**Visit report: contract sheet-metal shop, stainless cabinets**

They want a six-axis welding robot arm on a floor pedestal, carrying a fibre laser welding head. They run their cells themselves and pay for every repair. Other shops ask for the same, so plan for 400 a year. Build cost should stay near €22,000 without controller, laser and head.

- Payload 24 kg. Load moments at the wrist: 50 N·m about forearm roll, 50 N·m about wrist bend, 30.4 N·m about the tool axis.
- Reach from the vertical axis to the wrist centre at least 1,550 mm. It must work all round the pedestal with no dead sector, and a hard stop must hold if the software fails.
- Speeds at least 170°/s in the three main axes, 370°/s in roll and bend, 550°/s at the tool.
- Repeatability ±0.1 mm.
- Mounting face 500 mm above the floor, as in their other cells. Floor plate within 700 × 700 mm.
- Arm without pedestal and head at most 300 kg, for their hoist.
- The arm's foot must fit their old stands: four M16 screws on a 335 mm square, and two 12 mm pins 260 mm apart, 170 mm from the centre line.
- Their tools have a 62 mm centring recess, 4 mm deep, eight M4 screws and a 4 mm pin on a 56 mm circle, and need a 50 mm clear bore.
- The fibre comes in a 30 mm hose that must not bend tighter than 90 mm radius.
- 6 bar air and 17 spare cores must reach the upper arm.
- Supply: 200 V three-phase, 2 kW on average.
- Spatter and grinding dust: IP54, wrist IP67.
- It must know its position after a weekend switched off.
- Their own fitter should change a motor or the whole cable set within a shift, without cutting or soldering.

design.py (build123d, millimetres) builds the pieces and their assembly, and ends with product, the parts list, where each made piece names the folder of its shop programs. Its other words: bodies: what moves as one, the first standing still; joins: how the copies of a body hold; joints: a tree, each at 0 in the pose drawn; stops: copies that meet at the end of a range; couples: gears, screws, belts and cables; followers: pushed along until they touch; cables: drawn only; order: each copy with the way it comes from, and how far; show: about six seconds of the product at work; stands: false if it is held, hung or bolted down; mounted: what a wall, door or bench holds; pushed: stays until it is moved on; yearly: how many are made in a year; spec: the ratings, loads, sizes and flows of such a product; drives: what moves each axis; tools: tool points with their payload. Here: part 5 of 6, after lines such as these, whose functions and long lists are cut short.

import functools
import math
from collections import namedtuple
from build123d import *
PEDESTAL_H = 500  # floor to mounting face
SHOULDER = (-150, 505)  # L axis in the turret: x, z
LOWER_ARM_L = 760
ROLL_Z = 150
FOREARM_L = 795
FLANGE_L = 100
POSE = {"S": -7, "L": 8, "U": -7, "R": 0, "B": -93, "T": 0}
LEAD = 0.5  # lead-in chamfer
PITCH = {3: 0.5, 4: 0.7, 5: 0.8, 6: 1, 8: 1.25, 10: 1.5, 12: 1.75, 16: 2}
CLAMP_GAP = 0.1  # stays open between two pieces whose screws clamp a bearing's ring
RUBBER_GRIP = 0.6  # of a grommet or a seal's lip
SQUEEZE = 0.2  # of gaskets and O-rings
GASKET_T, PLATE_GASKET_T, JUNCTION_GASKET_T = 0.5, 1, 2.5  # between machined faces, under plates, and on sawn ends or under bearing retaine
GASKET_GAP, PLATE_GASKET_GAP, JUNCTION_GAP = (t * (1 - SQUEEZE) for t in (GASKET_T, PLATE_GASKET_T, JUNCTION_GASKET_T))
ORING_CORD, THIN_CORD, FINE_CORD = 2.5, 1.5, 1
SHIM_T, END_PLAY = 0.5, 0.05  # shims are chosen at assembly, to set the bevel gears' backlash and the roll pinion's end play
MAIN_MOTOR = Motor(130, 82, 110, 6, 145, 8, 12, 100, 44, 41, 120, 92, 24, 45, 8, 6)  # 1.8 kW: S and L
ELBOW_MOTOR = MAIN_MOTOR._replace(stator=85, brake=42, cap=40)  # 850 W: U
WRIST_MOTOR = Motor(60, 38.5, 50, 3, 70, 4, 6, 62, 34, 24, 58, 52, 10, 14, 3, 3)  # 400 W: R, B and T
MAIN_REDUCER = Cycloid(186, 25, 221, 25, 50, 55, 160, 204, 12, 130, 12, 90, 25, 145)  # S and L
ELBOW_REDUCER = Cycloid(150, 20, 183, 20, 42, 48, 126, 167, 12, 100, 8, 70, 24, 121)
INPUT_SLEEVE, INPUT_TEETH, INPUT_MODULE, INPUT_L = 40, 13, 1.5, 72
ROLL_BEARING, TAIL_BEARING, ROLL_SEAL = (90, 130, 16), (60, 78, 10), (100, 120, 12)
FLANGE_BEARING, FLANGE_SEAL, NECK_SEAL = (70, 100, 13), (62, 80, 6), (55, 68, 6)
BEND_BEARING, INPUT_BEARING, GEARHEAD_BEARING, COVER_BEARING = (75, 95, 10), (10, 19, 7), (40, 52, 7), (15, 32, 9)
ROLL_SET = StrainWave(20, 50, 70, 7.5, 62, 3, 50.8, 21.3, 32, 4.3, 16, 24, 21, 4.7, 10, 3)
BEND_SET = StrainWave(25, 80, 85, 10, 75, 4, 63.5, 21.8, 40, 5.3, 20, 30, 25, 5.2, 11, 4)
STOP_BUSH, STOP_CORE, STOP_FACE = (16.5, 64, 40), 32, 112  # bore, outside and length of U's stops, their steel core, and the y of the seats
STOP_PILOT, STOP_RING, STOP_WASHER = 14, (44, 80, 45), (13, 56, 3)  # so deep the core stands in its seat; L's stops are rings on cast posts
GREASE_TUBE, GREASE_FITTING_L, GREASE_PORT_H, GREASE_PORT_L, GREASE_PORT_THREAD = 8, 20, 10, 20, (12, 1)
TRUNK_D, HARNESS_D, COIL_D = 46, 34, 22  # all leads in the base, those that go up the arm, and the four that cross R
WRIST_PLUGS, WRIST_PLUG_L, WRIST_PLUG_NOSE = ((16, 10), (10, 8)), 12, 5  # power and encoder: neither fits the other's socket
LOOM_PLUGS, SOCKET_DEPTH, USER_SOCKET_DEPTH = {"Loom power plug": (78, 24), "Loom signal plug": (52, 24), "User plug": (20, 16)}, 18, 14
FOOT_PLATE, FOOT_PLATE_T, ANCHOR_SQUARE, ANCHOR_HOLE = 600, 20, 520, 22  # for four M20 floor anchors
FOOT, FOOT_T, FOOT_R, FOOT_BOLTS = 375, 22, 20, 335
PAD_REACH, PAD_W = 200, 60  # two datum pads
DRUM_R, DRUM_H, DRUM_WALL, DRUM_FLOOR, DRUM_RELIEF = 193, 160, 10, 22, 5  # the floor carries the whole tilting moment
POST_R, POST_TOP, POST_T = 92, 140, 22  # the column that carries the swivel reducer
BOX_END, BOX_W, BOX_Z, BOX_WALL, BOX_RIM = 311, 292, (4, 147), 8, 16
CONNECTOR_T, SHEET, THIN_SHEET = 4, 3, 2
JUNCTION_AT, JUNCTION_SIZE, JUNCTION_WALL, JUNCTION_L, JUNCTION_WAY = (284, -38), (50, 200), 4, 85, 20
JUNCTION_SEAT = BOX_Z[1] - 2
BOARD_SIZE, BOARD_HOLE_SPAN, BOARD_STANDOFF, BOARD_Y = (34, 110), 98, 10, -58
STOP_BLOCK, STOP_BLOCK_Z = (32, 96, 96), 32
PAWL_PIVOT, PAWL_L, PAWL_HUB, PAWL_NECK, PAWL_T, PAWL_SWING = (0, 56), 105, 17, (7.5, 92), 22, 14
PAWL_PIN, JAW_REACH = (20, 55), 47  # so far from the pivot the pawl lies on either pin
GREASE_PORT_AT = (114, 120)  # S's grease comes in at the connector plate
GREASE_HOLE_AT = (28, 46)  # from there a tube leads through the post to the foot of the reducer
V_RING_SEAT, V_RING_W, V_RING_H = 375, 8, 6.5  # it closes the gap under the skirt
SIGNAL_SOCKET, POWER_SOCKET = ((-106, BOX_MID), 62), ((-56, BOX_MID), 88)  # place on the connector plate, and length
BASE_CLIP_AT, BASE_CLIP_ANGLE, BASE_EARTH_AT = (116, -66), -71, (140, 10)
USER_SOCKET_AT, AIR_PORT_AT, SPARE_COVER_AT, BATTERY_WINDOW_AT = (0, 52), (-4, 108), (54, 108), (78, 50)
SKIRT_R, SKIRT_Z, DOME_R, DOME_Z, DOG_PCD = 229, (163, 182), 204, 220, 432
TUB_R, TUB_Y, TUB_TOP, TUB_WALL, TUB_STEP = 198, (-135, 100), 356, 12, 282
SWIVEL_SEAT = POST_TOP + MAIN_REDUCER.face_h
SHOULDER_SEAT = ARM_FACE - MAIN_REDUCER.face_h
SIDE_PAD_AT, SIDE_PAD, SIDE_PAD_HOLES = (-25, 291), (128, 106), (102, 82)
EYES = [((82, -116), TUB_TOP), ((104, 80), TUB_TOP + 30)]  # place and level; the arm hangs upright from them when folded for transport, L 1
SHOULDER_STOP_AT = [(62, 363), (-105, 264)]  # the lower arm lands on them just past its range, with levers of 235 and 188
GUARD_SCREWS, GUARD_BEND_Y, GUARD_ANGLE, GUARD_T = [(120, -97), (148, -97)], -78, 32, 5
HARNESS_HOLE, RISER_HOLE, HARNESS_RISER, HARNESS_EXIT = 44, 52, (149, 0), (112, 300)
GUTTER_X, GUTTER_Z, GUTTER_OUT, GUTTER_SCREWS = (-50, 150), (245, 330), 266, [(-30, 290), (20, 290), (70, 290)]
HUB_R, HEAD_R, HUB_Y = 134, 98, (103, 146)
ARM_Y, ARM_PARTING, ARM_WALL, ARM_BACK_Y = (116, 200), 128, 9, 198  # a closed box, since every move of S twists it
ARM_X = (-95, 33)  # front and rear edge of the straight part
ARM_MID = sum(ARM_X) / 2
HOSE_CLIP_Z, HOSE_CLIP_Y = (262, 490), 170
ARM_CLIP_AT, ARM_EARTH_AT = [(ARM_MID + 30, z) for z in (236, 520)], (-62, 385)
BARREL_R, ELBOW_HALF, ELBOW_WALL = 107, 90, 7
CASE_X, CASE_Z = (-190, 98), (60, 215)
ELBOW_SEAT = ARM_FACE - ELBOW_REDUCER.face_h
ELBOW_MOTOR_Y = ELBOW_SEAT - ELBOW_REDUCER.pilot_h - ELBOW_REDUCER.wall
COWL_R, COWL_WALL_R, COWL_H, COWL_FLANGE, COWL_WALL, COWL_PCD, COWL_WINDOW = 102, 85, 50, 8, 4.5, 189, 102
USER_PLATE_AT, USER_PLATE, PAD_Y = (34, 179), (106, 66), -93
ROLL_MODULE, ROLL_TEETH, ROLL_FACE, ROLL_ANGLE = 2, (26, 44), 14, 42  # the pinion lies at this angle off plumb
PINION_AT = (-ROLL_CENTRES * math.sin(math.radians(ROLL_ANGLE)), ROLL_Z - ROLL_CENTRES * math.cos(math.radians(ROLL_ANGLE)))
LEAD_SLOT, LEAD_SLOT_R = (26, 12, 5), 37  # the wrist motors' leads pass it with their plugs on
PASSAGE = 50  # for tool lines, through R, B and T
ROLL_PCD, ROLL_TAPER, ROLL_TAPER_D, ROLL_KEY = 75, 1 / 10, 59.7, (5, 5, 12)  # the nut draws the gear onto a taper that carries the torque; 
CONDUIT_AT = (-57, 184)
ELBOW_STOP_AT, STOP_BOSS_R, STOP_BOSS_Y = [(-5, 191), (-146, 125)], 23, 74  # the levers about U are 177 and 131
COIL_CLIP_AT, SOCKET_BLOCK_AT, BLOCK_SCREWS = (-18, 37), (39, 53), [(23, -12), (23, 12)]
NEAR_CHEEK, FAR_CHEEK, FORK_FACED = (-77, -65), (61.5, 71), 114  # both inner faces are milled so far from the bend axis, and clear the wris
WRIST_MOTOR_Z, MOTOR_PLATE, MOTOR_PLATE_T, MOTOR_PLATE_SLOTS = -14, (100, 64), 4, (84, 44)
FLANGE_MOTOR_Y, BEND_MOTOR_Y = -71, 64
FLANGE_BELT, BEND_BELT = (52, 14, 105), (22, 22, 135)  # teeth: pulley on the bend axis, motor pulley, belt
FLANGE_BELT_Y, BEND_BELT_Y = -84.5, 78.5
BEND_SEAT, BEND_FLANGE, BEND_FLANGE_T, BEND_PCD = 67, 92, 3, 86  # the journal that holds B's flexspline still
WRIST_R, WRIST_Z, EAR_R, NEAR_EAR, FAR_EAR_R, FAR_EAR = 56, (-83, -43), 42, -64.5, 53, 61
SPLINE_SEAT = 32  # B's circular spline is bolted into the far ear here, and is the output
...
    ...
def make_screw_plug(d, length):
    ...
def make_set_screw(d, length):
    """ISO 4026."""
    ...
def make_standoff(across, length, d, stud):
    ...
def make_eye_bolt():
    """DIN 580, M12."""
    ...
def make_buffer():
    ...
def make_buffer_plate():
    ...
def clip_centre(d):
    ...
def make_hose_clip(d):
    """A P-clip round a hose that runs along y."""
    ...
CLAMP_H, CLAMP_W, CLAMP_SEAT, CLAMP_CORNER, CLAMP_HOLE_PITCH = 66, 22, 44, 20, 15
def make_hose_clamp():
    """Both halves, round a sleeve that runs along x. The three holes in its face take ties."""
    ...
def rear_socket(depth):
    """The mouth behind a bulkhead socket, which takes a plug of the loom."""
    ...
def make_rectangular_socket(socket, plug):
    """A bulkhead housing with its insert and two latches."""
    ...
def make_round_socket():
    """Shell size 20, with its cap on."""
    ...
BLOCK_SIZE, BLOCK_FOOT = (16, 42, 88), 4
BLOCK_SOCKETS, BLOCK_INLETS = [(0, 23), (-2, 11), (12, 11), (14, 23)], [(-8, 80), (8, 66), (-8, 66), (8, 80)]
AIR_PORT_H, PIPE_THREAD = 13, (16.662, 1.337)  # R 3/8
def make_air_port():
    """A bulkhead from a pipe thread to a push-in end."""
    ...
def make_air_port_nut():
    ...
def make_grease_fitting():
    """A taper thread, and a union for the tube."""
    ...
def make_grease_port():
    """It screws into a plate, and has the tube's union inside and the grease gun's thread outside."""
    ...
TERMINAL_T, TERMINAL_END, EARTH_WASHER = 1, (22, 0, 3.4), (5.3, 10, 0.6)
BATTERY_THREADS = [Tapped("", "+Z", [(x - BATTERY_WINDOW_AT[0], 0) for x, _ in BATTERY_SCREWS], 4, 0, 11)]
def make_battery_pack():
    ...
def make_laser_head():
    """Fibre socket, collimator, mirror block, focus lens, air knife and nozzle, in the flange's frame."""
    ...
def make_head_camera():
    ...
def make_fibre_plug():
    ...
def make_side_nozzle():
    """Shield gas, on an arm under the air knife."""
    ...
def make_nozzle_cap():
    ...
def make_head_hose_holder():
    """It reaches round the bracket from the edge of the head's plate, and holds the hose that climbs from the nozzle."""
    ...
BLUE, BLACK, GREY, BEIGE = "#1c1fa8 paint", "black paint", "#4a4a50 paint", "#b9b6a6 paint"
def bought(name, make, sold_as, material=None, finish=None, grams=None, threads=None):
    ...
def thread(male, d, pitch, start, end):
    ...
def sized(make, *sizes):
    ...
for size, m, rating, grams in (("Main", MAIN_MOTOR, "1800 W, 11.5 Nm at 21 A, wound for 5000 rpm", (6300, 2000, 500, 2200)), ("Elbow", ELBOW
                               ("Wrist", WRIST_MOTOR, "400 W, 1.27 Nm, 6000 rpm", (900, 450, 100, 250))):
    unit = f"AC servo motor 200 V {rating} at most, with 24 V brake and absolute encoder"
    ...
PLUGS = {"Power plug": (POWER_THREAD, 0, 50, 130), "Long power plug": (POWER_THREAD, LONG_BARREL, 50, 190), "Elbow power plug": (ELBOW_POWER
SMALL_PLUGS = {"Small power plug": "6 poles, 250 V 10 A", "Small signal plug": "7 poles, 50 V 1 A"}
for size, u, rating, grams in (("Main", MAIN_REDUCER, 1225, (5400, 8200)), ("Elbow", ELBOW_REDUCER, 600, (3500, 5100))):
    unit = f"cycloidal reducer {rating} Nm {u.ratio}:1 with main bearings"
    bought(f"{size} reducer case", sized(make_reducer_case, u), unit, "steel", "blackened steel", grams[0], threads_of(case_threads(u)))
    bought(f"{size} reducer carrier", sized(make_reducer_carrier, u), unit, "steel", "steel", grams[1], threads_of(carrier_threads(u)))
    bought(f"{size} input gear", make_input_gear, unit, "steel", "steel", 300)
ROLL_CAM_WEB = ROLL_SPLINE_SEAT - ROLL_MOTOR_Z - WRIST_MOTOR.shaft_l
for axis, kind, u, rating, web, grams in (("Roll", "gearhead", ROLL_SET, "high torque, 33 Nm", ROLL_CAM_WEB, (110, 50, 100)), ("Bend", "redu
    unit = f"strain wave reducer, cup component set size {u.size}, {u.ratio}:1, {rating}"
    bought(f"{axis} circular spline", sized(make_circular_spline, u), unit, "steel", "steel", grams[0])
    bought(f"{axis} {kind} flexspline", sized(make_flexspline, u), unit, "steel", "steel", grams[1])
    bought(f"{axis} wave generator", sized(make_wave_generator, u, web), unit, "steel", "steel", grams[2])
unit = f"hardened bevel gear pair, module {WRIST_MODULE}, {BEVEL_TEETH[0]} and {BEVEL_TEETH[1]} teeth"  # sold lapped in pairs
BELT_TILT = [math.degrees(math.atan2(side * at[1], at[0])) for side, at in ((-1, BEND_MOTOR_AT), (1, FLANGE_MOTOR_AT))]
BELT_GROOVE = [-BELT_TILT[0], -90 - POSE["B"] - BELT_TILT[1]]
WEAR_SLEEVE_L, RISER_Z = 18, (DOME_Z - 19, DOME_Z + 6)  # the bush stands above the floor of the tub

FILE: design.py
bought("Pawl pin", sized(make_dowel, *PAWL_PIN), "hardened dowel pin {} m6 x {}, steel, ISO 8734".format(*PAWL_PIN), "steel", "steel")
bought("Grease fitting", make_grease_fitting, f"straight tube fitting M10 x 1 taper, {GREASE_TUBE} mm tube", "brass", "nickel", 18, thread(True, 10, 1, (0, 0, 0), (0, 0, -8)))
bought("Grease port", make_grease_port, "bulkhead tube fitting M{} x {}, M10 x 1 to an {} mm tube".format(*GREASE_PORT_THREAD, GREASE_TUBE), "brass", "nickel", 25,
       thread(True, *GREASE_PORT_THREAD, (0, 0, 0), (0, 0, -7)) + thread(False, 10, 1, (0, 0, GREASE_PORT_H), (0, 0, 1.5)))
for name, d, pitch, length in (("Grease plug", 10, 1, 8), ("Wrist plug", *WRIST_PLUG)):
    bought(name, sized(make_screw_plug, d, length), f"screw plug DIN 906 M{d} x {pitch}", "steel", "blackened steel", threads=thread(True, d, pitch, (0, 0, 0), (0, 0, -length)))
bought("Air plug", sized(make_screw_plug, PIPE_THREAD[0], 10), "screw plug DIN 906 R3/8", "steel", BLUE, threads=thread(True, *PIPE_THREAD, (0, 0, 0), (0, 0, -10)))
SET_SCREW = (4, 10)
for name, size in (("Set screw", SET_SCREW), ("Bend grease plug", (6, 6))):
    bought(name, sized(make_set_screw, *size), "ISO4026 M{}x{}".format(*size), finish="blackened steel")
for name, (across, length), d, stud, material, finish, grams in (("Board post", (5.5, BOARD_STANDOFF), 3, 6, "brass", "brass", 2), ("Bar post", BAR_POST, 6, 10, "steel", "blackened steel", 26)):
    bought(name, sized(make_standoff, across, length, d, stud), f"hexagon spacer M{d} x {length}, male and female", material, finish, grams,
           thread(True, d, PITCH[d], (0, 0, 0), (0, 0, -stud)) + thread(False, d, PITCH[d], (0, 0, length), (0, 0, length - stud - 1)))
bought("Eye bolt", make_eye_bolt, "eye bolt DIN 580 M12", "steel", BLUE, 180, thread(True, 12, PITCH[12], (0, 0, 0), (0, 0, -20)))
unit = "rubber buffer 66 x 26 with steel face and stud M8"
bought("Buffer", make_buffer, unit, "rubber NR", "black rubber", 110, thread(True, 8, PITCH[8], (0, 0, 0), (0, 0, -14)))
bought("Buffer plate", make_buffer_plate, unit, "steel", "zinc steel", 28)
unit = "polyurethane stop bush {} x {} x {}, 90 Shore A, bonded to a steel core with a pilot".format(*STOP_BUSH)
bought("Stop core", sized(make_sleeve, STOP_BUSH[0], STOP_CORE, STOP_BUSH[2] + STOP_PILOT), unit, "steel", "zinc steel", 250)
bought("Stop rubber", sized(make_sleeve, STOP_CORE, *STOP_BUSH[1:]), unit, "TPU", "black rubber", 115)
bought("Stop ring", sized(make_sleeve, STOP_RING[0] - RUBBER_GRIP, *STOP_RING[1:]), "polyurethane buffer ring {} x {} x {}, 90 Shore A".format(*STOP_RING), "TPU", "black rubber", 185)
for name, d in (("Hose clip", FIBRE_D), ("Trunk clip", TRUNK_D), ("Harness clip", HARNESS_D), ("Coil clip", COIL_D)):
    bought(name, sized(make_hose_clip, d), f"rubber-lined P-clip {d}", "steel", BLACK, d)
bought("Hose clamp", make_hose_clamp, f"two-part conduit clamp {BUNDLE_D}", "PP", "black plastic", 90)
bought("Signal socket", sized(make_rectangular_socket, SIGNAL_SOCKET, "Loom signal plug"), "heavy-duty feed-through connector, 40 poles, 50 V 10 A", "aluminium", "grey paint", 120)
bought("Power socket", sized(make_rectangular_socket, POWER_SOCKET, "Loom power plug"), "heavy-duty feed-through connector 400 V: 9 poles of 50 A, 21 of 10 A, and earth", "aluminium", "grey paint", 190)
bought("User socket", make_round_socket, "circular feed-through connector, shell size 20, 17 poles, with cap", "aluminium", BLACK, 60)
bought("Air port", make_air_port, "bulkhead air fitting M20 x 1.5, Rp3/8 to a 10 tube", "brass", BLUE, 60,
       thread(True, 20, 1.5, (0, 0, 0), (0, 0, -12)) + thread(False, *PIPE_THREAD, (0, 0, AIR_PORT_H), (0, 0, 1)))
bought("Air port nut", make_air_port_nut, "bulkhead nut M20 x 1.5", "brass", "nickel", 8, thread(False, 20, 1.5, (0, 0, 0), (0, 0, 5)))
bought("Battery pack", make_battery_pack, "encoder battery pack 3.6 V, primary lithium, fused, in its holder", "ABS", "black plastic", 70, threads_of(BATTERY_THREADS))
HEAD_PARTS = (("Laser head", make_laser_head, "aluminium", 4200), ("Head camera", make_head_camera, BLACK, 250), ("Fibre plug", make_fibre_plug, "#b03030 paint", 300), ("Side nozzle", make_side_nozzle, BLACK, 250),
              ("Nozzle cap", make_nozzle_cap, "#7ed321 paint", 15), ("Head hose holder", make_head_hose_holder, GREY, 280))
for name, make, finish, grams in HEAD_PARTS:
    bought(name, make, "fibre laser welding head with camera and gas nozzle", "aluminium", finish, grams)


# ================================================================ links, and the steps that build them
BASE = Pos(0, 0, PEDESTAL_H)
TURRET = BASE * Rot(0, 0, POSE["S"])
LOWER = TURRET * Pos(SHOULDER[0], 0, SHOULDER[1]) * Rot(0, POSE["L"], 0)
ELBOW = LOWER * Pos(0, 0, LOWER_ARM_L) * Rot(0, POSE["U"], 0)
FOREARM = ELBOW * Pos(-FOREARM_L, 0, ROLL_Z) * Rot(POSE["R"], 0, 0)
WRIST = FOREARM * Rot(0, 90 + POSE["B"], 0)
TOOL = WRIST * Rot(0, 0, POSE["T"])
PLACES, BODIES, JOINS, GROUPS, PLUGGED = {}, {"base": []}, [], [], {}
UP, DOWN, FRONT, REAR, NEAR, FAR = (0, 0, 1), (0, 0, -1), (-1, 0, 0), (1, 0, 0), (0, -1, 0), (0, 1, 0)


def point(frame, at=(0, 0, 0)):
    return [round(v, 3) for v in (frame * Pos(*at)).position]


def heading(frame, way=(0, 0, 1)):
    return [round(v, 6) for v in ((frame * Pos(*way)).position - frame.position).normalized()]


def on(frame, way, places, level):
    return [frame * facing(way, at, level) for at in places]


def put(name, body, places, travel, way=(0, 0, 1), **joined):
    """A step: copies of a piece go onto a body, from so far along their own z. press=copy and weld=copy name a join."""
    places = places if isinstance(places, list) else [places]
    copies = [f"{name}-{len(PLACES.setdefault(name, [])) + k + 1}" for k in range(len(places))]
    PLACES[name] += places
    BODIES.setdefault(body, []).extend(copies)
    JOINS.extend([copy, other, how] for copy in copies for how, other in joined.items())
    return {"put": copies, "from": heading(places[0], [v * travel for v in way]), "travel": abs(travel)}


def last(name):
    return f"{name}-{len(PLACES[name])}"


def sideways(step, frame, way, travel, more=0):
    """The step, where its pieces come in from the side before they go home."""
    return {"put": step["put"], "path": [[(step["travel"] + more) * v for v in step["from"]], [travel * v for v in heading(frame, way)]]}


def threaded(step, frame, *moves):
    """The step, where its pieces go a crooked way; the moves are (length, way), from their place outward."""
    return {"put": step["put"], "path": [[length * v for v in heading(frame, way)] for length, way in moves]}


def together(*steps):
    return {**steps[0], "put": [copy for step in steps for copy in step["put"]]}


def aside(name, frame, way, travel, steps):
    """A group that is built on the bench, and then put on."""
    GROUPS.append({"group": name, "steps": steps})
    return {"put": ["@" + name], "from": heading(frame, way), "travel": travel}


# Cap screws are class 12.9. Threadlocker secures both ring nuts and every screw but the two earth screws
def screws(d, length, body, frame, way, places, level):
    name = f"Screw M{d}x{length}"
    bought(name, sized(make_screw, d, length), f"ISO4762 M{d}x{length}", finish="blackened steel")
    return put(name, body, on(frame, way, places, level), length + 5)


def bearing(name, place, travel, inner, outer):
    """inner, outer: the ring's body, and the copy that it is pressed onto or into, if any."""
    return together(*(put(f"{name} {side} ring", seat[0], place, travel, **dict(zip(["press"], seat[1:]))) for side, seat in (("inner", inner), ("outer", outer))))


def o_ring(name, body, place):
    return {**put(name, body, place, -30), "in_place": "opened"}


def gasket(name, body, face, t):
    """It is drawn at its free thickness, so it lies a little way in both faces."""
    return put(name, body, face * Pos(0, 0, -SQUEEZE * t / 2), 20)


def earth_screw(body, place):
    """On bare metal, under a serrated washer."""
    return [put("Earth terminal", body, place, 15), put("Earth washer", body, place * Pos(0, 0, TERMINAL_T), 15), screws(5, 10, body, place, "+Z", [(0, 0)], TERMINAL_T + EARTH_WASHER[2])]


def motor(size, body, rotor, frame, travel, angle=0):
    return together(*(put(f"{size} motor {part}", body, frame, -travel) for part in ("stator", "brake", "encoder")), put(f"{size} motor rotor", rotor, frame * Rot(0, 0, angle), -travel))


def motor_screws(m, length, body, frame):
    return screws(m.screw, length, body, frame, "-Z", circle_of(m.pcd, 4, 45), -m.flange)


def plugs(axis, m, body, frame, power, *turns):
    steps = []
    for lead, name, (_, z, reach), turn in zip(("power", "encoder"), (power, "Signal plug"), motor_sockets(m), turns):
        place = frame * facing("+X", (0, z), reach) * Rot(0, 0, turn)
        PLUGGED[f"{axis} {lead}"] = via(body, place, plug_outlet(*PLUGS[name][:2]), way=FAR)
        steps.append(put(name, body, place, 9))
    return steps


def latched(name, body, mouth, socket):
    return put(name, body, mouth, WRIST_PLUG_NOSE + 2, snap=socket)


def small_plugs(axis, body, frame):
    steps = []
    for which, (lead, name, part) in enumerate(zip(("power", "encoder"), SMALL_PLUGS, ("brake", "encoder"))):
        PLUGGED[f"{axis} {lead}"] = via(body, frame * small_socket(which), (0, 0, WRIST_PLUG_L), way=DOWN)
        steps.append(latched(name, body, frame * small_socket(which), last(f"Wrist motor {part}")))
    return steps


def block_plugs(places):
    """They come in through the hatch."""
    return [sideways(latched(name, "elbow", SOCKET_BLOCK * facing("-X", at, 0), "Socket block-1"), ELBOW, UP, 100, 13) for name, at in zip(2 * list(SMALL_PLUGS), places)]


def shaft_key_step(name, body, frame, d, depth, z, way=REAR):
    return put(name, body, frame * Pos(d / 2 - depth, 0, z), 15, way)


def end_screw(body, place):
    return [put("End washer", body, place, 70), screws(4, 10, body, place, "+Z", [(0, 0)], END_WASHER[2])]


def reducer(size, unit, body, output, frame, turn, *input_gear):
    """A cycloidal unit, with its carrier turned as the axis stands, and its two O-rings."""
    return [together(put(f"{size} reducer case", body, frame, 80), put(f"{size} reducer carrier", output, frame * Rot(0, 0, turn), 80), *input_gear),
            o_ring(f"{size} O-ring", body, frame * Pos(0, 0, CASE_RING_Z)),
            put(f"{size} face O-ring", output, frame * Pos(0, 0, unit.face_h + (SQUEEZE - 0.5) * ORING_CORD), 15)]


def main_drive(axis, output, frame):
    shaft = frame * Pos(0, 0, ADAPTER_Z[0])
    return aside(f"{axis} drive", frame, UP, 400, [
        *reducer("Main", MAIN_REDUCER, "turret", output, frame, POSE[axis], put("Main input gear", axis + " rotor", shaft, 80)),
        aside(f"{axis} adapter", frame, DOWN, 40, [
            put("Motor adapter", "turret", frame, 40),
            put("Motor seal", "turret", frame * Pos(0, 0, ADAPTER_SEAL_Z), -20, press=last("Motor adapter")),
            o_ring("Adapter O-ring", "turret", frame * Pos(0, 0, ADAPTER_RING_Z)),
            put("Grease plug", "turret", on(frame, "-Z", ADAPTER_PLUGS, ADAPTER_Z[0]), 12)]),
        screws(6, 30, "turret", frame, "-Z", ADAPTER_SCREWS, ADAPTER_Z[0] + 7),
        motor("Main", "turret", axis + " rotor", shaft, 60),
        motor_screws(MAIN_MOTOR, 25, "turret", shaft),
        screws(6, 40, axis + " rotor", shaft, "+Z", [(0, 0)], INPUT_L)])


def service_ports(body, face, t, socket_at, port_at):
    """The user's socket and air port, on a plate that lies from z = 0 to t. This cell uses neither, so they are capped and plugged."""
    return [put("User socket", body, face * Pos(*socket_at, t), 20),
            screws(3, 6, body, face, "+Z", four(ROUND_SOCKET_SCREWS, ROUND_SOCKET_SCREWS, socket_at), t + 3),
            latched("User plug", body, face * Pos(*socket_at, t) * rear_socket(USER_SOCKET_DEPTH), last("User socket")),
            put("Air port", body, face * Pos(*port_at, t), 30),
            put("Air port nut", body, face * Pos(*port_at, -5), -25),
            put("Air plug", body, face * Pos(*port_at, t + AIR_PORT_H), 15)]


def hose_clips(name, body, places, travel=20):
    return [put(name, body, places, travel), together(*(screws(6, 12, body, place, "+Z", [(0, 0)], 3) for place in places))]


def belt_drive(k, axis, way, at, level, belt_level, pulley, belt_name, belt, reach):
    """A wrist motor on its sliding plate, its plugs, which come in through a window so far along the bay, and its belt."""
    face = FOREARM * facing(way, at, level)
    angle = BELT_TILT[k] + belt_phase(belt, BELT_GROOVE[k])[1]
    return [aside(f"{axis} motor", face, UP, 140, [
                put("Motor plate", "forearm", face, 20),
                motor("Wrist", "forearm", axis + " rotor", face, 30, angle),
                motor_screws(WRIST_MOTOR, 10, "forearm", face),
                put(pulley, axis + " rotor", face * Rot(0, 0, angle), 20),
                screws(3, 8, axis + " rotor", face, "+Z", [(0, 0)], WRIST_MOTOR.shaft_l + PULLEY_WEB)]),
            screws(4, 12, "forearm", face, "+Z", four(*MOTOR_PLATE_SLOTS), MOTOR_PLATE_T),
            *(sideways(step, face, DOWN, 90, reach) for step in small_plugs(axis, "forearm", face)),
            {**put(belt_name, "forearm", FOREARM * facing(way, (0, 0), belt_level) * Rot(0, 0, BELT_TILT[k]), 20), "in_place": "wound"}]


def side_cover(way, level):
    face = FOREARM * facing(way, (0, 0), level)
    return [gasket("Cover gasket", "forearm", face, GASKET_T), put("Side cover", "forearm", face * Pos(0, 0, GASKET_GAP), 30), screws(4, 12, "forearm", face, "+Z", COVER_SCREWS, GASKET_GAP + COVER_SEAT)]


def meshed(direction, teeth, mate):
    """The turn of a pinion that lies in this direction from a wheel with a tooth on its x axis."""
    return direction + 180 + (180 + direction * mate) / teeth


CONNECTORS = BASE * facing("+X", (0, 0), BOX_END + PLATE_GASKET_GAP)
COVER_LEVEL, JUNCTION_Z = CONNECTOR_T + PLATE_GASKET_GAP, JUNCTION_SEAT + JUNCTION_GAP
LID_Z = JUNCTION_Z + JUNCTION_L + JUNCTION_GAP
TRUNK_CLIP_PLACE, BASE_EARTH_PLACE = BASE * Pos(*BASE_CLIP_AT, DRUM_FLOOR) * Rot(0, 0, BASE_CLIP_ANGLE), BASE * Pos(*BASE_EARTH_AT, DRUM_FLOOR)
ARM_EARTH_PLACE = LOWER * facing("+Y", ARM_EARTH_AT, ARM_BACK_Y) * Rot(0, 0, 90)
HARNESS_CLIP_PLACES = [place * Rot(0, 0, 180) for place in on(LOWER, "+Y", ARM_CLIP_AT, ARM_BACK_Y)]
COIL_CLIP_PLACE, SOCKET_BLOCK = ELBOW * Pos(*COIL_CLIP_AT, ELBOW_FLOOR) * Rot(0, 0, 90), ELBOW * Pos(*SOCKET_BLOCK_AT, ELBOW_FLOOR)
STOP_FRAME = BASE * facing("-X", (0, 0), -PAD_REACH) * Rot(0, 0, 180)
DOG_FRAME = TURRET * facing("-Z", DOG_HOLES[0], SKIRT_Z[0])
GREASE_FITTING, GREASE_PORT = BASE * facing("-Z", (0, 0), POST_SEAT), CONNECTORS * Pos(*GREASE_PORT_AT, CONNECTOR_T)
SWIVEL_DRIVE = TURRET * facing("-Z", (0, 0), SWIVEL_SEAT) * Rot(0, 0, 30)
SHOULDER_DRIVE = TURRET * facing("+Y", SHOULDER, SHOULDER_SEAT)
ELBOW_DRIVE, ELBOW_SHAFT = (ELBOW * facing("+Y", (0, 0), level) for level in (ELBOW_SEAT, ELBOW_MOTOR_Y))
ELBOW_SHAFT *= Rot(0, 0, 180)
ROLL = ELBOW * facing("+X", ROLL_AT, 0)
ROLLED = ROLL * Rot(0, 0, POSE["R"])
PINION = ELBOW * facing("+X", PINION_AT, 0)
PINION_TURN = Rot(0, 0, meshed(270 - ROLL_ANGLE, *ROLL_TEETH))
ROLL_MOTOR = PINION * Pos(0, 0, ROLL_MOTOR_Z) * Rot(0, 0, 90)
GEAR_CASE_FRAME = ELBOW * facing("+X", (0, 0), 0)
BEND, NEAR_PIVOT = FOREARM * facing("+Y", (0, 0), 0), WRIST * facing("-Y", (0, 0), 0)
WRIST_SHAFT_FRAME = WRIST * Pos(*SHAFT_AT)
PAD_FACE = ELBOW * facing("-Y", (0, 0), PAD_Y)
USER_FACE, COWL_FACE = (PAD_FACE * Pos(0, 0, gap) for gap in (PLATE_GASKET_GAP, GASKET_GAP))
BAR_CLIP_PLACES = [ELBOW * facing("+Y", (x, z), BAR_FACE) * Rot(0, 0, -90 - angle) for x, z, angle in BAR_CLIPS]
ARM_CLIP_PLACES = [LOWER * facing("+X", (HOSE_CLIP_Y, z), ARM_X[1] - 2) for z in HOSE_CLIP_Z]  # the hose passes behind the stops of L and U
CLAMP_PLACES = on(ELBOW, "-Y", [(x, HOSE_CLAMP_Z) for x in HOSE_CLAMP_X], HOSE_PLATE_Y - HOSE_PLATE_T)
BOARD_FRAME = BASE * Pos(JUNCTION_AT[0], BOARD_Y, JUNCTION_SEAT + BOARD_STANDOFF)
BOARD_MOUTH = BOARD_FRAME * Pos(0, 0, BOARD.thickness + BOARD_SOCKET_H)


# A route is a list of (body, point, heading); where no heading is given, the cable runs smoothly through the point.
def via(body, frame, *points, way=None):
    return [(body, (frame * Pos(*at)).position, way and Vector(heading(frame, way))) for at in points]


def aimed(route):
    legs = [(b[1] - a[1]).normalized() for a, b in zip(route, route[1:])]
    return [(body, at, way or (a + b).normalized()) for (body, at, way), a, b in zip(route, legs[:1] + legs, legs + legs[-1:])]


def bundle(route, across=UP):
    """The body and the place of each section of a bundle that follows the route without twist."""
    across, before, sections = Vector(across), aimed(route)[0][2], []
    for body, at, way in aimed(route):
        across, before = across - (before + way) * (across.dot(way) / (1 + before.dot(way))), way
        sections.append((body, Plane(at, x_dir=across, z_dir=way).location))
    return sections


def clipped(body, places, d=FIBRE_D, way=FAR):
    x, z = clip_centre(d)
    return [at for place in places for at in via(body, place, (x, -10 * way[1], z), (x, 10 * way[1], z), way=way)]


# The harness rolls over itself in the base as S turns, crosses L and U near their axes, and winds round the roll shaft
# A clip or a gripping grommet holds it on each side of each joint. The loop's upper run lies in the turret's groove, and the thick leads lie outermost in its fold.
LOOP_R, LOOP_Z, FOLD_ANGLE = (128, HARNESS_RISER[0]), (49, 171), -174
FOLD_R = (LOOP_Z[1] - LOOP_Z[0]) / 2
FOLD = [(*polar(r := LOOP_R[0] + (LOOP_R[1] - LOOP_R[0]) * (1 - c) / 2, FOLD_ANGLE - math.degrees(FOLD_R * s / r)), LOOP_Z[0] + FOLD_R * (1 - c)) for c, s in (polar(1, a) for a in range(0, 181, 36))]
BASE_LOOP = bundle(
    clipped("base", [TRUNK_CLIP_PLACE], TRUNK_D, NEAR) + [at for a in (-75, -125, FOLD_ANGLE) for at in via("base", BASE * Rot(0, 0, a), (LOOP_R[0], 0, LOOP_Z[0]), way=NEAR)]
    + via("base", BASE, *FOLD[1:3]) + via("turret", BASE, *FOLD[3:5])
    + [at for a, drop in ((FOLD_ANGLE - POSE["S"], 0), (-124, 0), (-80, 0), (-30, 48)) for at in via("turret", TURRET * Rot(0, 0, a), (LOOP_R[1], 0, LOOP_Z[1] - drop), way=FAR)]
    + via("turret", TURRET, *((*HARNESS_RISER, z) for z in RISER_Z), way=UP))

ARM_RUN = bundle(
    via("turret", TURRET, *(spot("+Y", HARNESS_EXIT, TUB_Y[1] + y) for y in (-12, SHEET, 16)), way=FAR) + via("turret", TURRET, (88, 192, 286), (20, 230, 274), (-70, 232, 292), (-140, 222, 380))
    + via("lower arm", LOWER, (-8, 212, 0), (-24, 216, 120)) + clipped("lower arm", HARNESS_CLIP_PLACES, HARNESS_D) + via("lower arm", LOWER, (ARM_MID, 216, 670))
    + via("elbow", ELBOW, (-36, 214, 20), (-54, 205, 115)) + via("elbow", ELBOW, *(spot("+Y", CONDUIT_AT, ELBOW_HALF + y) for y in (30, 0, -9)), way=NEAR))
# Over two and a half turns, from the forearm back to their clip. The two power leads lie side by side on the coil's radius, which R's 200 degrees
# either way wind to 35 or 55; the encoders' leads lie between them, inside and outside. None is taut on the shaft before 250 degrees.
COIL_R, COIL_X, COIL_START, COIL_ANGLE, COIL_STEPS = 43, (-72, -122), 15, 905, 19
COIL_FRAMES = [ROLL * Rot(0, 0, COIL_START + COIL_ANGLE * k / COIL_STEPS) * Pos(COIL_R, 0, COIL_X[0] + (COIL_X[1] - COIL_X[0]) * k / COIL_STEPS) for k in range(COIL_STEPS, -1, -1)]
ROLL_COIL = (bundle(via("forearm", FOREARM, *((x, 0, -LEAD_SLOT_R) for x in (SEAL_NECK_X - 7, SHAFT_FLANGE[1] + FOREARM_L)), way=REAR), heading(FOREARM, FAR))
             + [("elbow", frame * Rot(90 + math.degrees(math.atan2(COIL_X[1] - COIL_X[0], COIL_R * math.radians(COIL_ANGLE))), 0, 0) * Rot(0, 0, 90)) for frame in COIL_FRAMES]
             + bundle(clipped("elbow", [COIL_CLIP_PLACE], COIL_D, NEAR), heading(ELBOW, UP)))


def wrist_steps():
    return [
        put("Wrist housing", "wrist", WRIST, 100),
        put("Neck seal", "wrist", on(WRIST, "-Z", [(0, 0)], WRIST_Z[1] - 2), 45, press="Wrist housing-1"),
        *(put("End cap", "wrist", WRIST * facing(way, (0, 0), sense(way) * PASSAGE / 2), 50, press="Wrist housing-1") for way in ("-Y", "+Y")),
        aside("wrist shaft", WRIST, UP, 125, [
            put("Eccentric sleeve", "wrist", WRIST_SHAFT_FRAME, 30),
            put("Needle bearing", "wrist", WRIST_SHAFT_FRAME * Pos(0, 0, SHAFT_BEARING_Z[0]), -20, press="Eccentric sleeve-1"),
            bearing("Shaft bearing", WRIST_SHAFT_FRAME * Pos(0, 0, SHAFT_BEARING_Z[1]), 15, ("T shaft",), ("wrist", "Eccentric sleeve-1")),
            put("Wrist shaft", "T shaft", WRIST_SHAFT_FRAME, -50),
            put("Wheel shim", "T shaft", WRIST_SHAFT_FRAME * Pos(0, 0, WHEEL_Z[0]), 25),
            shaft_key_step("Shaft key", "T shaft", WRIST_SHAFT_FRAME, SHAFT_SEAT, SHAFT_KEY_DEPTH, WHEEL_KEY_Z)]),
        put("Set screw", "wrist", on(WRIST, "+X", SLEEVE_SCREWS, SLEEVE_FLAT + SET_SCREW[1]), 35),
        put("Bend circular spline", "wrist", WRIST * facing("+Y", (0, 0), SPLINE_SEAT + BEND_SET.width), 30),
        screws(BEND_SET.screw, 16, "wrist", WRIST, "+Y", spline_screws(BEND_SET), SPLINE_SEAT + BEND_SET.width),
        bearing("Bend bearing", BEND * Pos(0, 0, BEND_BEARING_Z), 20, ("forearm",), ("wrist", "Wrist housing-1")),
        put("Bend seal", "wrist", on(WRIST, "-Y", [(0, 0)], FAR_EAR), -10, press="Wrist housing-1"),
        *(put("Bend grease plug", "wrist", on(WRIST, way, [at], FAR_EAR_R - 0.3), 12) for way, at, _ in BEND_GREASE)]


def flange_steps():
    """The flange goes in after the bevel wheel, which is pressed on against an anvil that stands under the wrist shaft in the flange bearing's empty seat."""
    return [
        aside("flange", WRIST, DOWN, 50, [
            put("Flange", "flange", TOOL, 60),
            bearing("Flange bearing", TOOL * Pos(0, 0, FLANGE_BEARING_Z), -40, ("flange",), ("wrist",)),
            put("Flange nut", "flange", TOOL, -25)]),
        gasket("Flange gasket", "wrist", WRIST * facing("-Z", (0, 0), WRIST_Z[0]), JUNCTION_GASKET_T),
        aside("flange retainer", WRIST, DOWN, 30, [
            put("Flange retainer", "wrist", WRIST, 20),
            put("Flange seal", "wrist", WRIST * Pos(0, 0, WRIST_FACE + 1), 20, press="Flange retainer-1")]),
        screws(5, 16, "wrist", WRIST, "-Z", LUGS, WRIST_FACE + 5.5)]


def journal_steps():
    return [
        put("Bend journal", "forearm", BEND, 30),
        put("Input seal", "forearm", on(BEND, "-Z", [(0, 0)], INPUT_BEARING_Z - 0.5), -15, press="Bend journal-1"),
        bearing("Input bearing", BEND * Pos(0, 0, INPUT_BEARING_Z), 15, ("B input",), ("forearm",)),
        put("Bearing plate", "forearm", BEND * Pos(0, 0, JOURNAL_Z[1]), 15),
        screws(3, 6, "forearm", BEND, "+Z", BEARING_PLATE_SCREWS, JOURNAL_Z[1] + BEARING_PLATE.thickness),
        put("Bend reducer flexspline", "forearm", BEND * Pos(0, 0, SPLINE_SEAT + BEND_SET.width), -25),
        screws(5, 12, "forearm", BEND, "-Z", boss_screws(BEND_SET), JOURNAL_FLOOR - BEND_SET.boss_t),
        aside("bend shaft", BEND, DOWN, 55, [
            put("Bend shaft", "B input", BEND, 30),
            shaft_key_step("Shaft key", "B input", BEND, BEND_SET.shaft, SHAFT_KEY_DEPTH, CAM_KEY_Z),
            put("Bend wave generator", "B input", BEND * facing("-Z", (0, 0), CAM_Z[0]), -50),
            put("Spacer ring", "B input", BEND, 35)]),
        shaft_key_step("Pulley key", "B input", BEND, INPUT_BEARING[0], PULLEY_KEY_DEPTH, BEND_END - PULLEY_KEY[2] / 2, UP),
        put("Bend input pulley", "B input", BEND, 20),
        screws(3, 8, "B input", BEND, "+Z", [(0, 0)], BEND_END + 0.5 + PULLEY_WEB),
        o_ring("Bend O-ring", "forearm", BEND * Pos(0, 0, JOURNAL_RING_Z))]


def trunnion_steps():
    return [
        put("Trunnion", "wrist", NEAR_PIVOT, 30),
        bearing("Cheek bearing", NEAR_PIVOT * Pos(0, 0, -CHEEK_SEAT), -25, ("wrist",), ("forearm",)),
        put("Cheek ring", "wrist", NEAR_PIVOT, -15),
        put("Cheek O-ring", "wrist", NEAR_PIVOT * Pos(0, 0, CHEEK_RING_Z[1] - FINE_CORD / 2), -15),
        o_ring("Trunnion O-ring", "wrist", NEAR_PIVOT * Pos(0, 0, TRUNNION_RING_Z)),
        bearing("Pinion bearing", NEAR_PIVOT * Pos(0, 0, PINION_BEARING_Z[0]), -25, ("T input",), ("wrist", "Trunnion-1")),
        put("Flange pulley", "T input", NEAR_PIVOT, 20),
        aside("bevel pinion", NEAR_PIVOT, DOWN, 30, [
            put("Bevel pinion", "T input", NEAR_PIVOT * Pos(0, 0, -SHAFT_Y), 20),
            put("Pinion shim", "T input", NEAR_PIVOT * Pos(0, 0, PINION_BACK), 15),
            put("Pinion washer", "T input", NEAR_PIVOT * Pos(0, 0, PINION_BACK + SHIM_T), 15),
            shaft_key_step("Pinion key", "T input", NEAR_PIVOT, PINION_SHANK, SHAFT_KEY_DEPTH, PINION_END - PINION_KEY[2] / 2)]),
        *end_screw("T input", NEAR_PIVOT * Pos(0, 0, PULLEY_END))]


def forearm_steps():
    return [
        put("Forearm", "forearm", FOREARM, 200),
        put("Wear sleeve", "forearm", on(FOREARM, "+X", [(0, 0)], SEAL_NECK_X), 40, press="Forearm-1"),
        sideways(put("Lead seal", "forearm", on(FOREARM, "+X", [LEAD_WAY], BAY_END), 45, press="Forearm-1"), FOREARM, UP, 110),
        put("Cheek seal", "forearm", on(FOREARM, "-Y", [(0, 0)], NEAR_CHEEK[1]), 20, press="Forearm-1"),
        aside("wrist", FOREARM, FRONT, 140, wrist_steps()),
        sideways(put("Bevel wheel", "T shaft", WRIST * facing("-Z", SHAFT_AT, 0), -18, press="Wrist shaft-1"), WRIST, NEAR, 60),
        *end_screw("T shaft", WRIST_SHAFT_FRAME * Pos(0, 0, WHEEL_TOP)),
        put("Wrist plug", "wrist", WRIST * Pos(*SLEEVE_AT, PLUG_SEAT), 15),
        *flange_steps(),
        aside("trunnion", WRIST, NEAR, 40, trunnion_steps()),
        screws(4, 25, "wrist", WRIST, "-Y", TRUNNION_SCREWS, -TRUNNION_Z[1]),
        put("Cheek retainer", "forearm", FOREARM * facing("-Y", (0, 0), NEAR_CHEEK[0] - CLAMP_GAP), 20),
        screws(3, 8, "forearm", FOREARM, "-Y", CHEEK_RETAINER_SCREWS, NEAR_CHEEK[0] - CLAMP_GAP - CHEEK_RETAINER.thickness),
        aside("bend reducer", BEND, UP, 50, journal_steps()),
        screws(3, 8, "forearm", FOREARM, "+Y", BEND_SCREWS, BEND_SEAT + BEND_FLANGE_T),
        *belt_drive(1, "T", "-Y", FLANGE_MOTOR_AT, FLANGE_MOTOR_Y, FLANGE_BELT_Y, "Flange motor pulley", "Flange belt", FLANGE_BELT, 55),
        *belt_drive(0, "B", "+Y", BEND_MOTOR_AT, BEND_MOTOR_Y, BEND_BELT_Y, "Bend pulley", "Bend belt", BEND_BELT, 4),
        *side_cover("-Y", NEAR_CHEEK[0]),
        *side_cover("+Y", FAR_CHEEK[1]),
        aside("roll retainer", ELBOW, REAR, 45, [
            put("Roll retainer", "elbow", ROLL, 30),
            put("Roll seal", "elbow", ROLL * Pos(0, 0, RETAINER_Z[0] + 2), 20, press="Roll retainer-1"),
            gasket("Roll gasket", "elbow", ROLL * Pos(0, 0, RETAINER_Z[1]), JUNCTION_GASKET_T)]),
        bearing("Roll bearing", ROLL * Pos(0, 0, ROLL_BEARING_Z), 30, ("forearm", "Forearm-1"), ("elbow",)),
        put("Roll dowel", "forearm", on(FOREARM, "+X", [ROLL_DOWEL_AT], FOREARM_END - 12), 20, press="Forearm-1"),
        aside("roll shaft", ROLLED, UP, 20, [put("Roll shaft", "forearm", ROLLED, 20), put("Passage O-ring", "forearm", ROLLED * Pos(0, 0, PASSAGE_RING_Z - ORING_CORD / 2), -10)]),
        put("Lead bush", "forearm", ROLLED * Pos(0, -LEAD_SLOT_R, LEAD_BUSH_Z), 30, press="Roll shaft-1"),
        screws(6, 30, "forearm", ROLLED, "+Z", ROLL_SCREWS, SHAFT_FLANGE[1])]


def gearhead_steps():
    turning = PINION * PINION_TURN
    return [
        put("Gearhead housing", "elbow", PINION, 30),
        put("Cap dowel", "elbow", on(PINION, "+Z", CAP_PINS, PLATE_Z[0] - 8), 20, press="Gearhead housing-1"),
        aside("roll pinion", PINION, UP, 30, [
            put("Roll pinion", "R pinion", turning, 25),
            bearing("Gearhead bearing", PINION * Pos(0, 0, GEARHEAD_BEARING_Z[0]), -20, ("R pinion", "Roll pinion-1"), ("elbow",)),
            bearing("Cover bearing", PINION * Pos(0, 0, COVER_BEARING_Z), 15, ("R pinion", "Roll pinion-1"), ("elbow",))]),
        put("Roll gearhead flexspline", "R pinion", turning * Pos(0, 0, ROLL_SPLINE_SEAT), -30),
        screws(5, 12, "R pinion", turning, "-Z", boss_screws(ROLL_SET), PINION_FOOT - ROLL_SET.boss_t),
        put("Roll circular spline", "elbow", PINION * Pos(0, 0, ROLL_SPLINE_SEAT), -15),
        put("Motor flange", "elbow", PINION, -15),
        screws(ROLL_SET.screw, 20, "elbow", PINION, "-Z", spline_screws(ROLL_SET), ROLL_MOTOR_Z + 4),
        aside("R motor", ROLL_MOTOR, DOWN, 30, [
            motor("Wrist", "elbow", "R rotor", ROLL_MOTOR, 30),
            put("Roll wave generator", "R rotor", ROLL_MOTOR * Pos(0, 0, WRIST_MOTOR.shaft_l + ROLL_CAM_WEB), 20),
            screws(3, 10, "R rotor", ROLL_MOTOR, "+Z", [(0, 0)], WRIST_MOTOR.shaft_l + ROLL_CAM_WEB)]),
        motor_screws(WRIST_MOTOR, 12, "elbow", ROLL_MOTOR)]


def elbow_steps():
    return [
        put("Elbow housing", "elbow", ELBOW, 200),
        put("Motor seal", "elbow", ELBOW_SHAFT * Pos(0, 0, 12), 60, press="Elbow housing-1"),
        put("Roll seal", "elbow", ROLL * facing("-Z", (0, 0), SHAFT_FLANGE[0] + LEAD + ROLL_SEAL[2]), 35, press="Elbow housing-1"),
        *(put("Grease plug", "elbow", on(ELBOW, cut.way, cut.places, cut.top), 25) for cut in ELBOW_CUTS if isinstance(cut, Tapped) and cut.note.startswith("grease")),
        screws(6, 10, "elbow", ELBOW, "+Y", SIDE_TOOLING, ELBOW_HALF),
        *reducer("Elbow", ELBOW_REDUCER, "elbow", "lower arm", ELBOW_DRIVE, -POSE["U"]),
        screws(8, 40, "elbow", ELBOW, "+Y", ELBOW_SCREWS, ELBOW_SEAT + ELBOW_REDUCER.flange_h),
        aside("forearm", ELBOW, FRONT, 350, forearm_steps()),
        *(sideways(screws(5, 20, "elbow", ELBOW, "-X", half, RETAINER_Z[0] + 6), ELBOW, UP, travel, 5) for half, travel in ((NOSE_SCREWS[:4], 80), (NOSE_SCREWS[4:], -80))),
        put("Gear case dowel", "elbow", on(ELBOW, "+X", GEAR_CASE_PINS, CASE_X[1] - 6), 15, press="Elbow housing-1"),
        aside("R drive", ELBOW, REAR, 190, [
            put("Gear plate", "elbow", GEAR_CASE_FRAME, 30),
            bearing("Tail bearing", ROLL * Pos(0, 0, PLATE_Z[1] - TAIL_BEARING[2]), 20, ("forearm",), ("elbow", "Gear plate-1")),
            aside("R gearhead", ELBOW, FRONT, 50, gearhead_steps()),
            aside("pinion cap", PINION, UP, 35, [put("Pinion cap", "elbow", PINION, 30), put("Cap shim", "elbow", PINION * Pos(0, 0, CAP_SHIM_Z), -30)]),
            screws(5, 40, "elbow", PINION, "+Z", CAP_SCREWS, CAP_ROOF[1]),
            screws(6, 12, "elbow", GEAR_CASE_FRAME, "-X", [(GEAR_VENT_AT[1], sum(PLATE_Z) / 2)], GEAR_CASE_SIDE)]),
        screws(5, 16, "elbow", ELBOW, "+X", GEAR_PLATE_SCREWS, PLATE_Z[1] - 5.5),
        shaft_key_step("Roll key", "forearm", ROLLED, ROLL_TAPER_D, ROLL_KEY_DEPTH, ROLL_KEY_Z),
        put("Roll gear", "forearm", ROLLED, 40, press="Roll shaft-1"),
        put("Roll nut", "forearm", ROLLED, 25),
        # The gear plate and its cover are bedded in liquid gasket
        aside("gear cover", ELBOW, REAR, 45, [
            put("Gear cover", "elbow", GEAR_CASE_FRAME, 30),
            put("Neck seal", "elbow", on(ROLL, "-Z", [(0, 0)], TAIL_SEAL_Z + NECK_SEAL[2]), 35, press="Gear cover-1"),
            put("Grease plug", "elbow", on(ELBOW, "+X", [GEAR_GREASE_AT], COVER_TOP), 12)]),
        screws(5, 45, "elbow", ELBOW, "+X", GEAR_CASE_SCREWS, GEAR_COVER_SEAT),
        threaded(put("Coil clip", "elbow", COIL_CLIP_PLACE, 120), ELBOW, (2, UP), (42, REAR), (3, FAR), (60, UP), (3, NEAR), (60, UP)),  # round the roll shaft and a stop's boss
        screws(6, 12, "elbow", COIL_CLIP_PLACE, "+Z", [(0, 0)], 3),
        put("Socket block", "elbow", SOCKET_BLOCK, 120),
        screws(5, 12, "elbow", SOCKET_BLOCK, "+Z", BLOCK_SCREWS, BLOCK_FOOT),
        *block_plugs(BLOCK_SOCKETS)]


def loom_steps():
    """The loom's free end is led up the arm and into the elbow, longest lead first, and plugged in. Only then are the elbow's grommet and the covers closed."""
    return [
        put("Grommet", "turret", ARM_RUN[1][1], 15, press="Turret-1"),
        *hose_clips("Harness clip", "lower arm", HARNESS_CLIP_PLACES),
        *earth_screw("lower arm", ARM_EARTH_PLACE),
        threaded(aside("U motor", ELBOW, NEAR, 210, [
            motor("Elbow", "elbow", "U rotor", ELBOW_SHAFT, 60),
            put("Elbow input gear", "U rotor", ELBOW_SHAFT, 50),
            screws(6, 40, "U rotor", ELBOW_SHAFT, "+Z", [(0, 0)], INPUT_L),
            *plugs("U", ELBOW_MOTOR, "elbow", ELBOW_SHAFT, "Elbow power plug", 180, 90)]), ELBOW, (45, NEAR), (5, DOWN), (170, NEAR)),  # under R's gearhead
        motor_screws(ELBOW_MOTOR, 25, "elbow", ELBOW_SHAFT),
        *(threaded(step, ELBOW, (40, UP), (reach, REAR), (80, NEAR)) for step, reach in zip(small_plugs("R", "elbow", ROLL_MOTOR), (50, 74))),  # through the user plate's window
        *block_plugs(BLOCK_INLETS),
        put("Elbow grommet", "elbow", ARM_RUN[-2][1] * Rot(180, 0, 0), 15, press="Elbow housing-1"),
        gasket("Cowl gasket", "elbow", PAD_FACE, GASKET_T) | {"travel": 50},
        aside("cowl", ELBOW, NEAR, 60, [put("Motor cowl", "elbow", COWL_FACE, 60), put("Cowl seal", "elbow", COWL_FACE * Pos(0, 0, COWL_H - COWL_WALL - COWL_SEAL.thickness), -50, glue="Motor cowl-1")]),
        screws(5, 16, "elbow", COWL_FACE, "+Z", COWL_SCREWS, COWL_FLANGE - 2),
        gasket("Hatch gasket", "elbow", ELBOW * Pos(0, 0, CASE_Z[1]), PLATE_GASKET_T),
        put("Hatch cover", "elbow", ELBOW * Pos(0, 0, CASE_Z[1] + PLATE_GASKET_GAP), 20),
        screws(4, 10, "elbow", ELBOW, "+Z", HATCH_SCREWS, CASE_Z[1] + PLATE_GASKET_GAP + SHEET),
        gasket("User gasket", "elbow", PAD_FACE, PLATE_GASKET_T),
        aside("user plate", ELBOW, NEAR, 35, [put("User plate", "elbow", USER_FACE, 20), *service_ports("elbow", USER_FACE, SHEET, USER_SOCKET_ON_ARM, AIR_PORT_ON_ARM)]),
        screws(4, 12, "elbow", USER_FACE, "+Z", USER_SCREWS, SHEET)]


def turret_steps():
    """The loom is laid in the open tub; its base plugs go down through the floor and its arm plugs out through the wall, before the split bush closes on it."""
    return [
        put("Turret", "turret", TURRET, 500),
        put("Riser bush", "turret", BASE_LOOP[-2][1], 25, press="Turret-1"),
        put("Stop dog", "turret", DOG_FRAME, 20),
        screws(6, 12, "turret", DOG_FRAME, "+Z", DOG_SCREWS, -6.5),
        main_drive("S", "base", SWIVEL_DRIVE),
        screws(8, 40, "turret", TURRET, "-Z", SWIVEL_SCREWS, SWIVEL_SEAT - MAIN_REDUCER.flange_h),
        *plugs("S", MAIN_MOTOR, "turret", SWIVEL_DRIVE * Pos(0, 0, ADAPTER_Z[0]), "Power plug", 180, -90),
        main_drive("L", "lower arm", SHOULDER_DRIVE),
        screws(8, 40, "turret", TURRET, "+Y", SHOULDER_SCREWS, SHOULDER_SEAT + MAIN_REDUCER.flange_h),
        *plugs("L", MAIN_MOTOR, "turret", SHOULDER_DRIVE * Pos(0, 0, ADAPTER_Z[0]), "Long power plug", 90, 90),
        put("Eye bolt", "turret", [TURRET * Pos(*at, z) for at, z in EYES], 25),
        together(*(put(name, "turret", on(TURRET, "-Y", [SIDE_PAD_AT], SIDE_PAD_Y), 20) for name in ("Buffer", "Buffer plate"))),
        put("Stop ring", "turret", on(TURRET, "+Y", SHOULDER_STOP_AT, STOP_FACE), 50, press="Turret-1"),
        put("Stop washer", "turret", on(TURRET, "+Y", SHOULDER_STOP_AT, STOP_POST_END), 15),
        screws(12, 16, "turret", TURRET, "+Y", SHOULDER_STOP_AT, STOP_POST_END + STOP_WASHER[2]),
        put("Guard", "turret", TURRET * Pos(0, 0, TUB_TOP), 100, REAR),
        screws(6, 16, "turret", TURRET, "+Z", GUARD_SCREWS, TUB_TOP + GUARD_T),
        put("Gutter", "turret", on(TURRET, "+Y", [(0, GUTTER_Z[1])], TUB_Y[1]), 30),
        screws(6, 12, "turret", TURRET, "+Y", GUTTER_SCREWS, TUB_Y[1] + SHEET)]

def connector_steps():
    return [
        put("Connector plate", "base", CONNECTORS, 20),
        *(put(name, "base", CONNECTORS * Pos(*socket[0], CONNECTOR_T), 25) for name, socket in (("Signal socket", SIGNAL_SOCKET), ("Power socket", POWER_SOCKET))),
        screws(4, 8, "base", CONNECTORS, "+Z", socket_screws(SIGNAL_SOCKET) + socket_screws(POWER_SOCKET), CONNECTOR_T + 4),
        *(latched(f"Loom {kind.lower()} plug", "base", CONNECTORS * Pos(*socket[0], CONNECTOR_T) * rear_socket(SOCKET_DEPTH), f"{kind} socket-1") for kind, socket in (("Signal", SIGNAL_SOCKET), ("Power", POWER_SOCKET))),
        *service_ports("base", CONNECTORS, CONNECTOR_T, USER_SOCKET_AT, AIR_PORT_AT),
        put("Grease port", "base", GREASE_PORT, 30),
        put("Grease plug", "base", GREASE_PORT * Pos(0, 0, GREASE_PORT_H), 12),
        *(gasket(name, "base", CONNECTORS * Pos(0, 0, CONNECTOR_T), PLATE_GASKET_T) for name in ("Spare gasket", "Battery gasket")),
        put("Spare cover", "base", CONNECTORS * Pos(0, 0, COVER_LEVEL), 20),
        aside("battery", BASE, REAR, 30, [
            put("Battery cover", "base", CONNECTORS * Pos(0, 0, COVER_LEVEL), 20),
            put("Battery pack", "base", CONNECTORS * Pos(*BATTERY_WINDOW_AT, COVER_LEVEL), -20),
            screws(4, 12, "base", CONNECTORS, "+Z", BATTERY_SCREWS, COVER_LEVEL + SHEET)]),
        screws(4, 8, "base", CONNECTORS, "+Z", SPARE_SCREWS + BATTERY_COVER_SCREWS, COVER_LEVEL + SHEET)]


def base_steps():
    """The turret hangs over the base while the loom's loop is laid in and clipped. The loom's plugs reach out of the connector box to their plate.
    One goes up to the battery board before the split grommet and the box are closed."""
    return [
        put("Base", "base", BASE, 200),
        put("Grease fitting", "base", GREASE_FITTING, 15),
        put("Grease tube bush", "base", on(BASE, "+X", [GREASE_HOLE_AT], POST_R - 16), 22, press="Base-1"),
        *hose_clips("Trunk clip", "base", [TRUNK_CLIP_PLACE]),
        *earth_screw("base", BASE_EARTH_PLACE),
        put("Board post", "base", on(BASE, "+Z", BOARD_POSTS, JUNCTION_SEAT), 15),
        aside("battery board", BASE, UP, 20, [
            put("Battery board", "base", BOARD_FRAME, 20),
            put("Board socket", "base", BOARD_FRAME * Pos(0, 0, BOARD.thickness), 10, press="Battery board-1")]),
        screws(3, 6, "base", BASE, "+Z", BOARD_POSTS, JUNCTION_SEAT + BOARD_STANDOFF + BOARD.thickness),
        latched("Small signal plug", "base", BOARD_MOUTH, "Board socket-1"),
        put("Junction grommet", "base", BASE * Pos(*JUNCTION_HOLE, JUNCTION_SEAT), 15, press="Base-1"),
        gasket("Junction gasket", "base", BASE * Pos(0, 0, JUNCTION_SEAT), JUNCTION_GASKET_T),
        put("Junction box", "base", BASE * Pos(*JUNCTION_AT, JUNCTION_Z), 40),
        gasket("Junction gasket", "base", BASE * Pos(0, 0, JUNCTION_Z + JUNCTION_L), JUNCTION_GASKET_T),
        put("Junction lid", "base", BASE * Pos(0, 0, LID_Z), 20),
        screws(5, 100, "base", BASE, "+Z", JUNCTION_SCREWS, LID_Z + SHEET),
        put("Pawl pin", "base", on(STOP_FRAME, "+Z", PAWL_PINS, -PAWL_PIN_DEPTH), 30, press="Base-1"),
        put("Stop pawl", "pawl", STOP_FRAME * Pos(*PAWL_PIVOT, 0.3) * Rot(0, 0, PAWL_SWING), 35),
        put("Stop block", "base", STOP_FRAME, 35),
        screws(10, 35, "base", BASE, "-X", STOP_SCREWS, 11 - PAD_REACH - STOP_BLOCK[0]),
        put("Skirt seal", "base", BASE * Pos(0, 0, SKIRT_Z[0] - V_RING_W), 15, press="Base-1"),
        aside("turret", BASE, UP, 120, turret_steps()),
        screws(10, 40, "base", BASE, "-Z", circle_of(MAIN_REDUCER.out_pcd, MAIN_REDUCER.out_screws), POST_SEAT),
        gasket("Connector gasket", "base", BASE * facing("+X", (0, 0), BOX_END), PLATE_GASKET_T),
        aside("connector plate", BASE, REAR, 40, connector_steps()),
        screws(5, 12, "base", CONNECTORS, "+Z", PLATE_SCREWS, CONNECTOR_T)]


STEPS = [
    put("Pedestal foot", "base", Location(), 20),
    put("Pedestal column", "base", Pos(0, 0, FOOT_PLATE_T), 20, weld="Pedestal foot-1"),
    put("Pedestal top", "base", BASE, 20, weld="Pedestal column-1"),
    put("Base dowel", "base", on(BASE, "+Z", DOWEL_HOLES, -16), 25, press="Pedestal top-1"),
    aside("base and turret", BASE, UP, 40, base_steps()),
    *(sideways(step, BASE, way, 100) for pair, way in ((FOOT_HOLES[::3], NEAR), (FOOT_HOLES[1:3], FAR))
      for step in (put("Foot washer", "base", on(BASE, "+Z", pair, FOOT_T - 1), 20), screws(16, 50, "base", BASE, "+Z", pair, FOOT_T + 2))),
    put("Lower arm", "lower arm", LOWER, 60, FAR),
    screws(10, 40, "lower arm", LOWER, "+Y", HUB_SCREWS, HUB_SEAT),
    aside("upper arm", ELBOW, NEAR, 60, elbow_steps()),
    screws(10, 40, "lower arm", LOWER, "+Y", HEAD_RING, HUB_SEAT),
    *(together(put("Stop core", "elbow", place * Pos(0, 0, -STOP_PILOT), 25), put("Stop rubber", "elbow", place, 25)) for place in on(ELBOW, "+Y", ELBOW_STOP_AT, STOP_FACE)),
    screws(16, 80, "elbow", ELBOW, "+Y", ELBOW_STOP_AT, STOP_FACE + STOP_BUSH[2]),
    put("Grease plug", "lower arm", on(LOWER, "+Y", [(0, 0), ELBOW_AT], HUB_Y[1]), 12),
    *loom_steps(),
    put("Arm cover", "lower arm", LOWER * facing("-Y", (ARM_MID - HAT_BRIM, 0), ARM_Y[1] + THIN_SHEET) * Rot(0, 0, 90), -50),
    screws(5, 10, "lower arm", LOWER, "+Y", ARM_COVER_SCREWS, ARM_Y[1] + THIN_SHEET),
    *hose_clips("Hose clip", "lower arm", ARM_CLIP_PLACES),
    put("Bar post", "elbow", on(ELBOW, "+Z", BAR_POSTS, CASE_Z[1]), 20),
    put("Hose stand", "elbow", ELBOW * Pos(0, STAND_Y[1], CASE_Z[1]) * Rot(0, 0, 180), 20),
    screws(6, 16, "elbow", ELBOW, "+Z", STAND_SCREWS, CASE_Z[1] + STAND_T),
    put("Hose bar", "elbow", on(ELBOW, "-Y", [(0, 0)], BAR_FACE), -20),
    screws(6, 16, "elbow", ELBOW, "-Y", BAR_SCREWS, STAND_Y[0]),
    *hose_clips("Hose clip", "elbow", BAR_CLIP_PLACES),
    put("Hose plate dowel", "elbow", on(ELBOW, "-Y", HOSE_DOWELS, PAD_Y + 6), 15, press="Elbow housing-1"),
    put("Hose spacer", "elbow", on(ELBOW, "-Y", [HOSE_PLATE_SCREWS[1]], PAD_Y), 40),
    put("Hose plate", "elbow", on(ELBOW, "-Y", [(0, 0)], HOSE_PLATE_Y), 20),
    screws(5, 40, "elbow", ELBOW, "-Y", HOSE_PLATE_SCREWS, HOSE_PLATE_Y - HOSE_PLATE_T),
    put("Hose clamp", "elbow", CLAMP_PLACES, 20),
    screws(6, 50, "elbow", ELBOW, "-Y", CLAMP_SCREWS, HOSE_PLATE_Y - HOSE_PLATE_T - CLAMP_SEAT),
    aside("head bracket", TOOL, DOWN, 30, [put("Head bracket", "flange", TOOL, 30), put("Tool dowel", "flange", TOOL * Pos(*TOOL_PIN_AT, -FLANGE_L - 7), 15, press="Head bracket-1")]),
    screws(4, 16, "flange", TOOL, "-Z", TOOL_SCREWS, BRACKET_SEAT),
    together(*(put(name, "flange", TOOL, 60, FRONT) for name, *_ in HEAD_PARTS)),
    screws(6, 20, "flange", TOOL, "-X", HEAD_HOLES, BRACKET_X[0] - 10),
]


# ================================================================ cables and hoses
def strand(sections, at):
    """One lead of a bundle."""
    return [stop for body, place in sections for stop in via(body, place, at, way=UP)]


def backward(route):
    return [(body, at, way and -way) for body, at, way in route[::-1]]


def cable(d, route, finish="black rubber"):
    return {"d": d, "finish": finish, "through": [[body, [round(v, 2) for v in at], [round(v, 4) for v in way]] for body, at, way in aimed(route)]}


PLATE_FACE, EARTH = BOX_END + PLATE_GASKET_GAP + CONNECTOR_T, "#9acd32 plastic"
POWER_AT, SIGNAL_AT, ARM_RUN_TO_EARTH = POWER_SOCKET[0], SIGNAL_SOCKET[0], 11
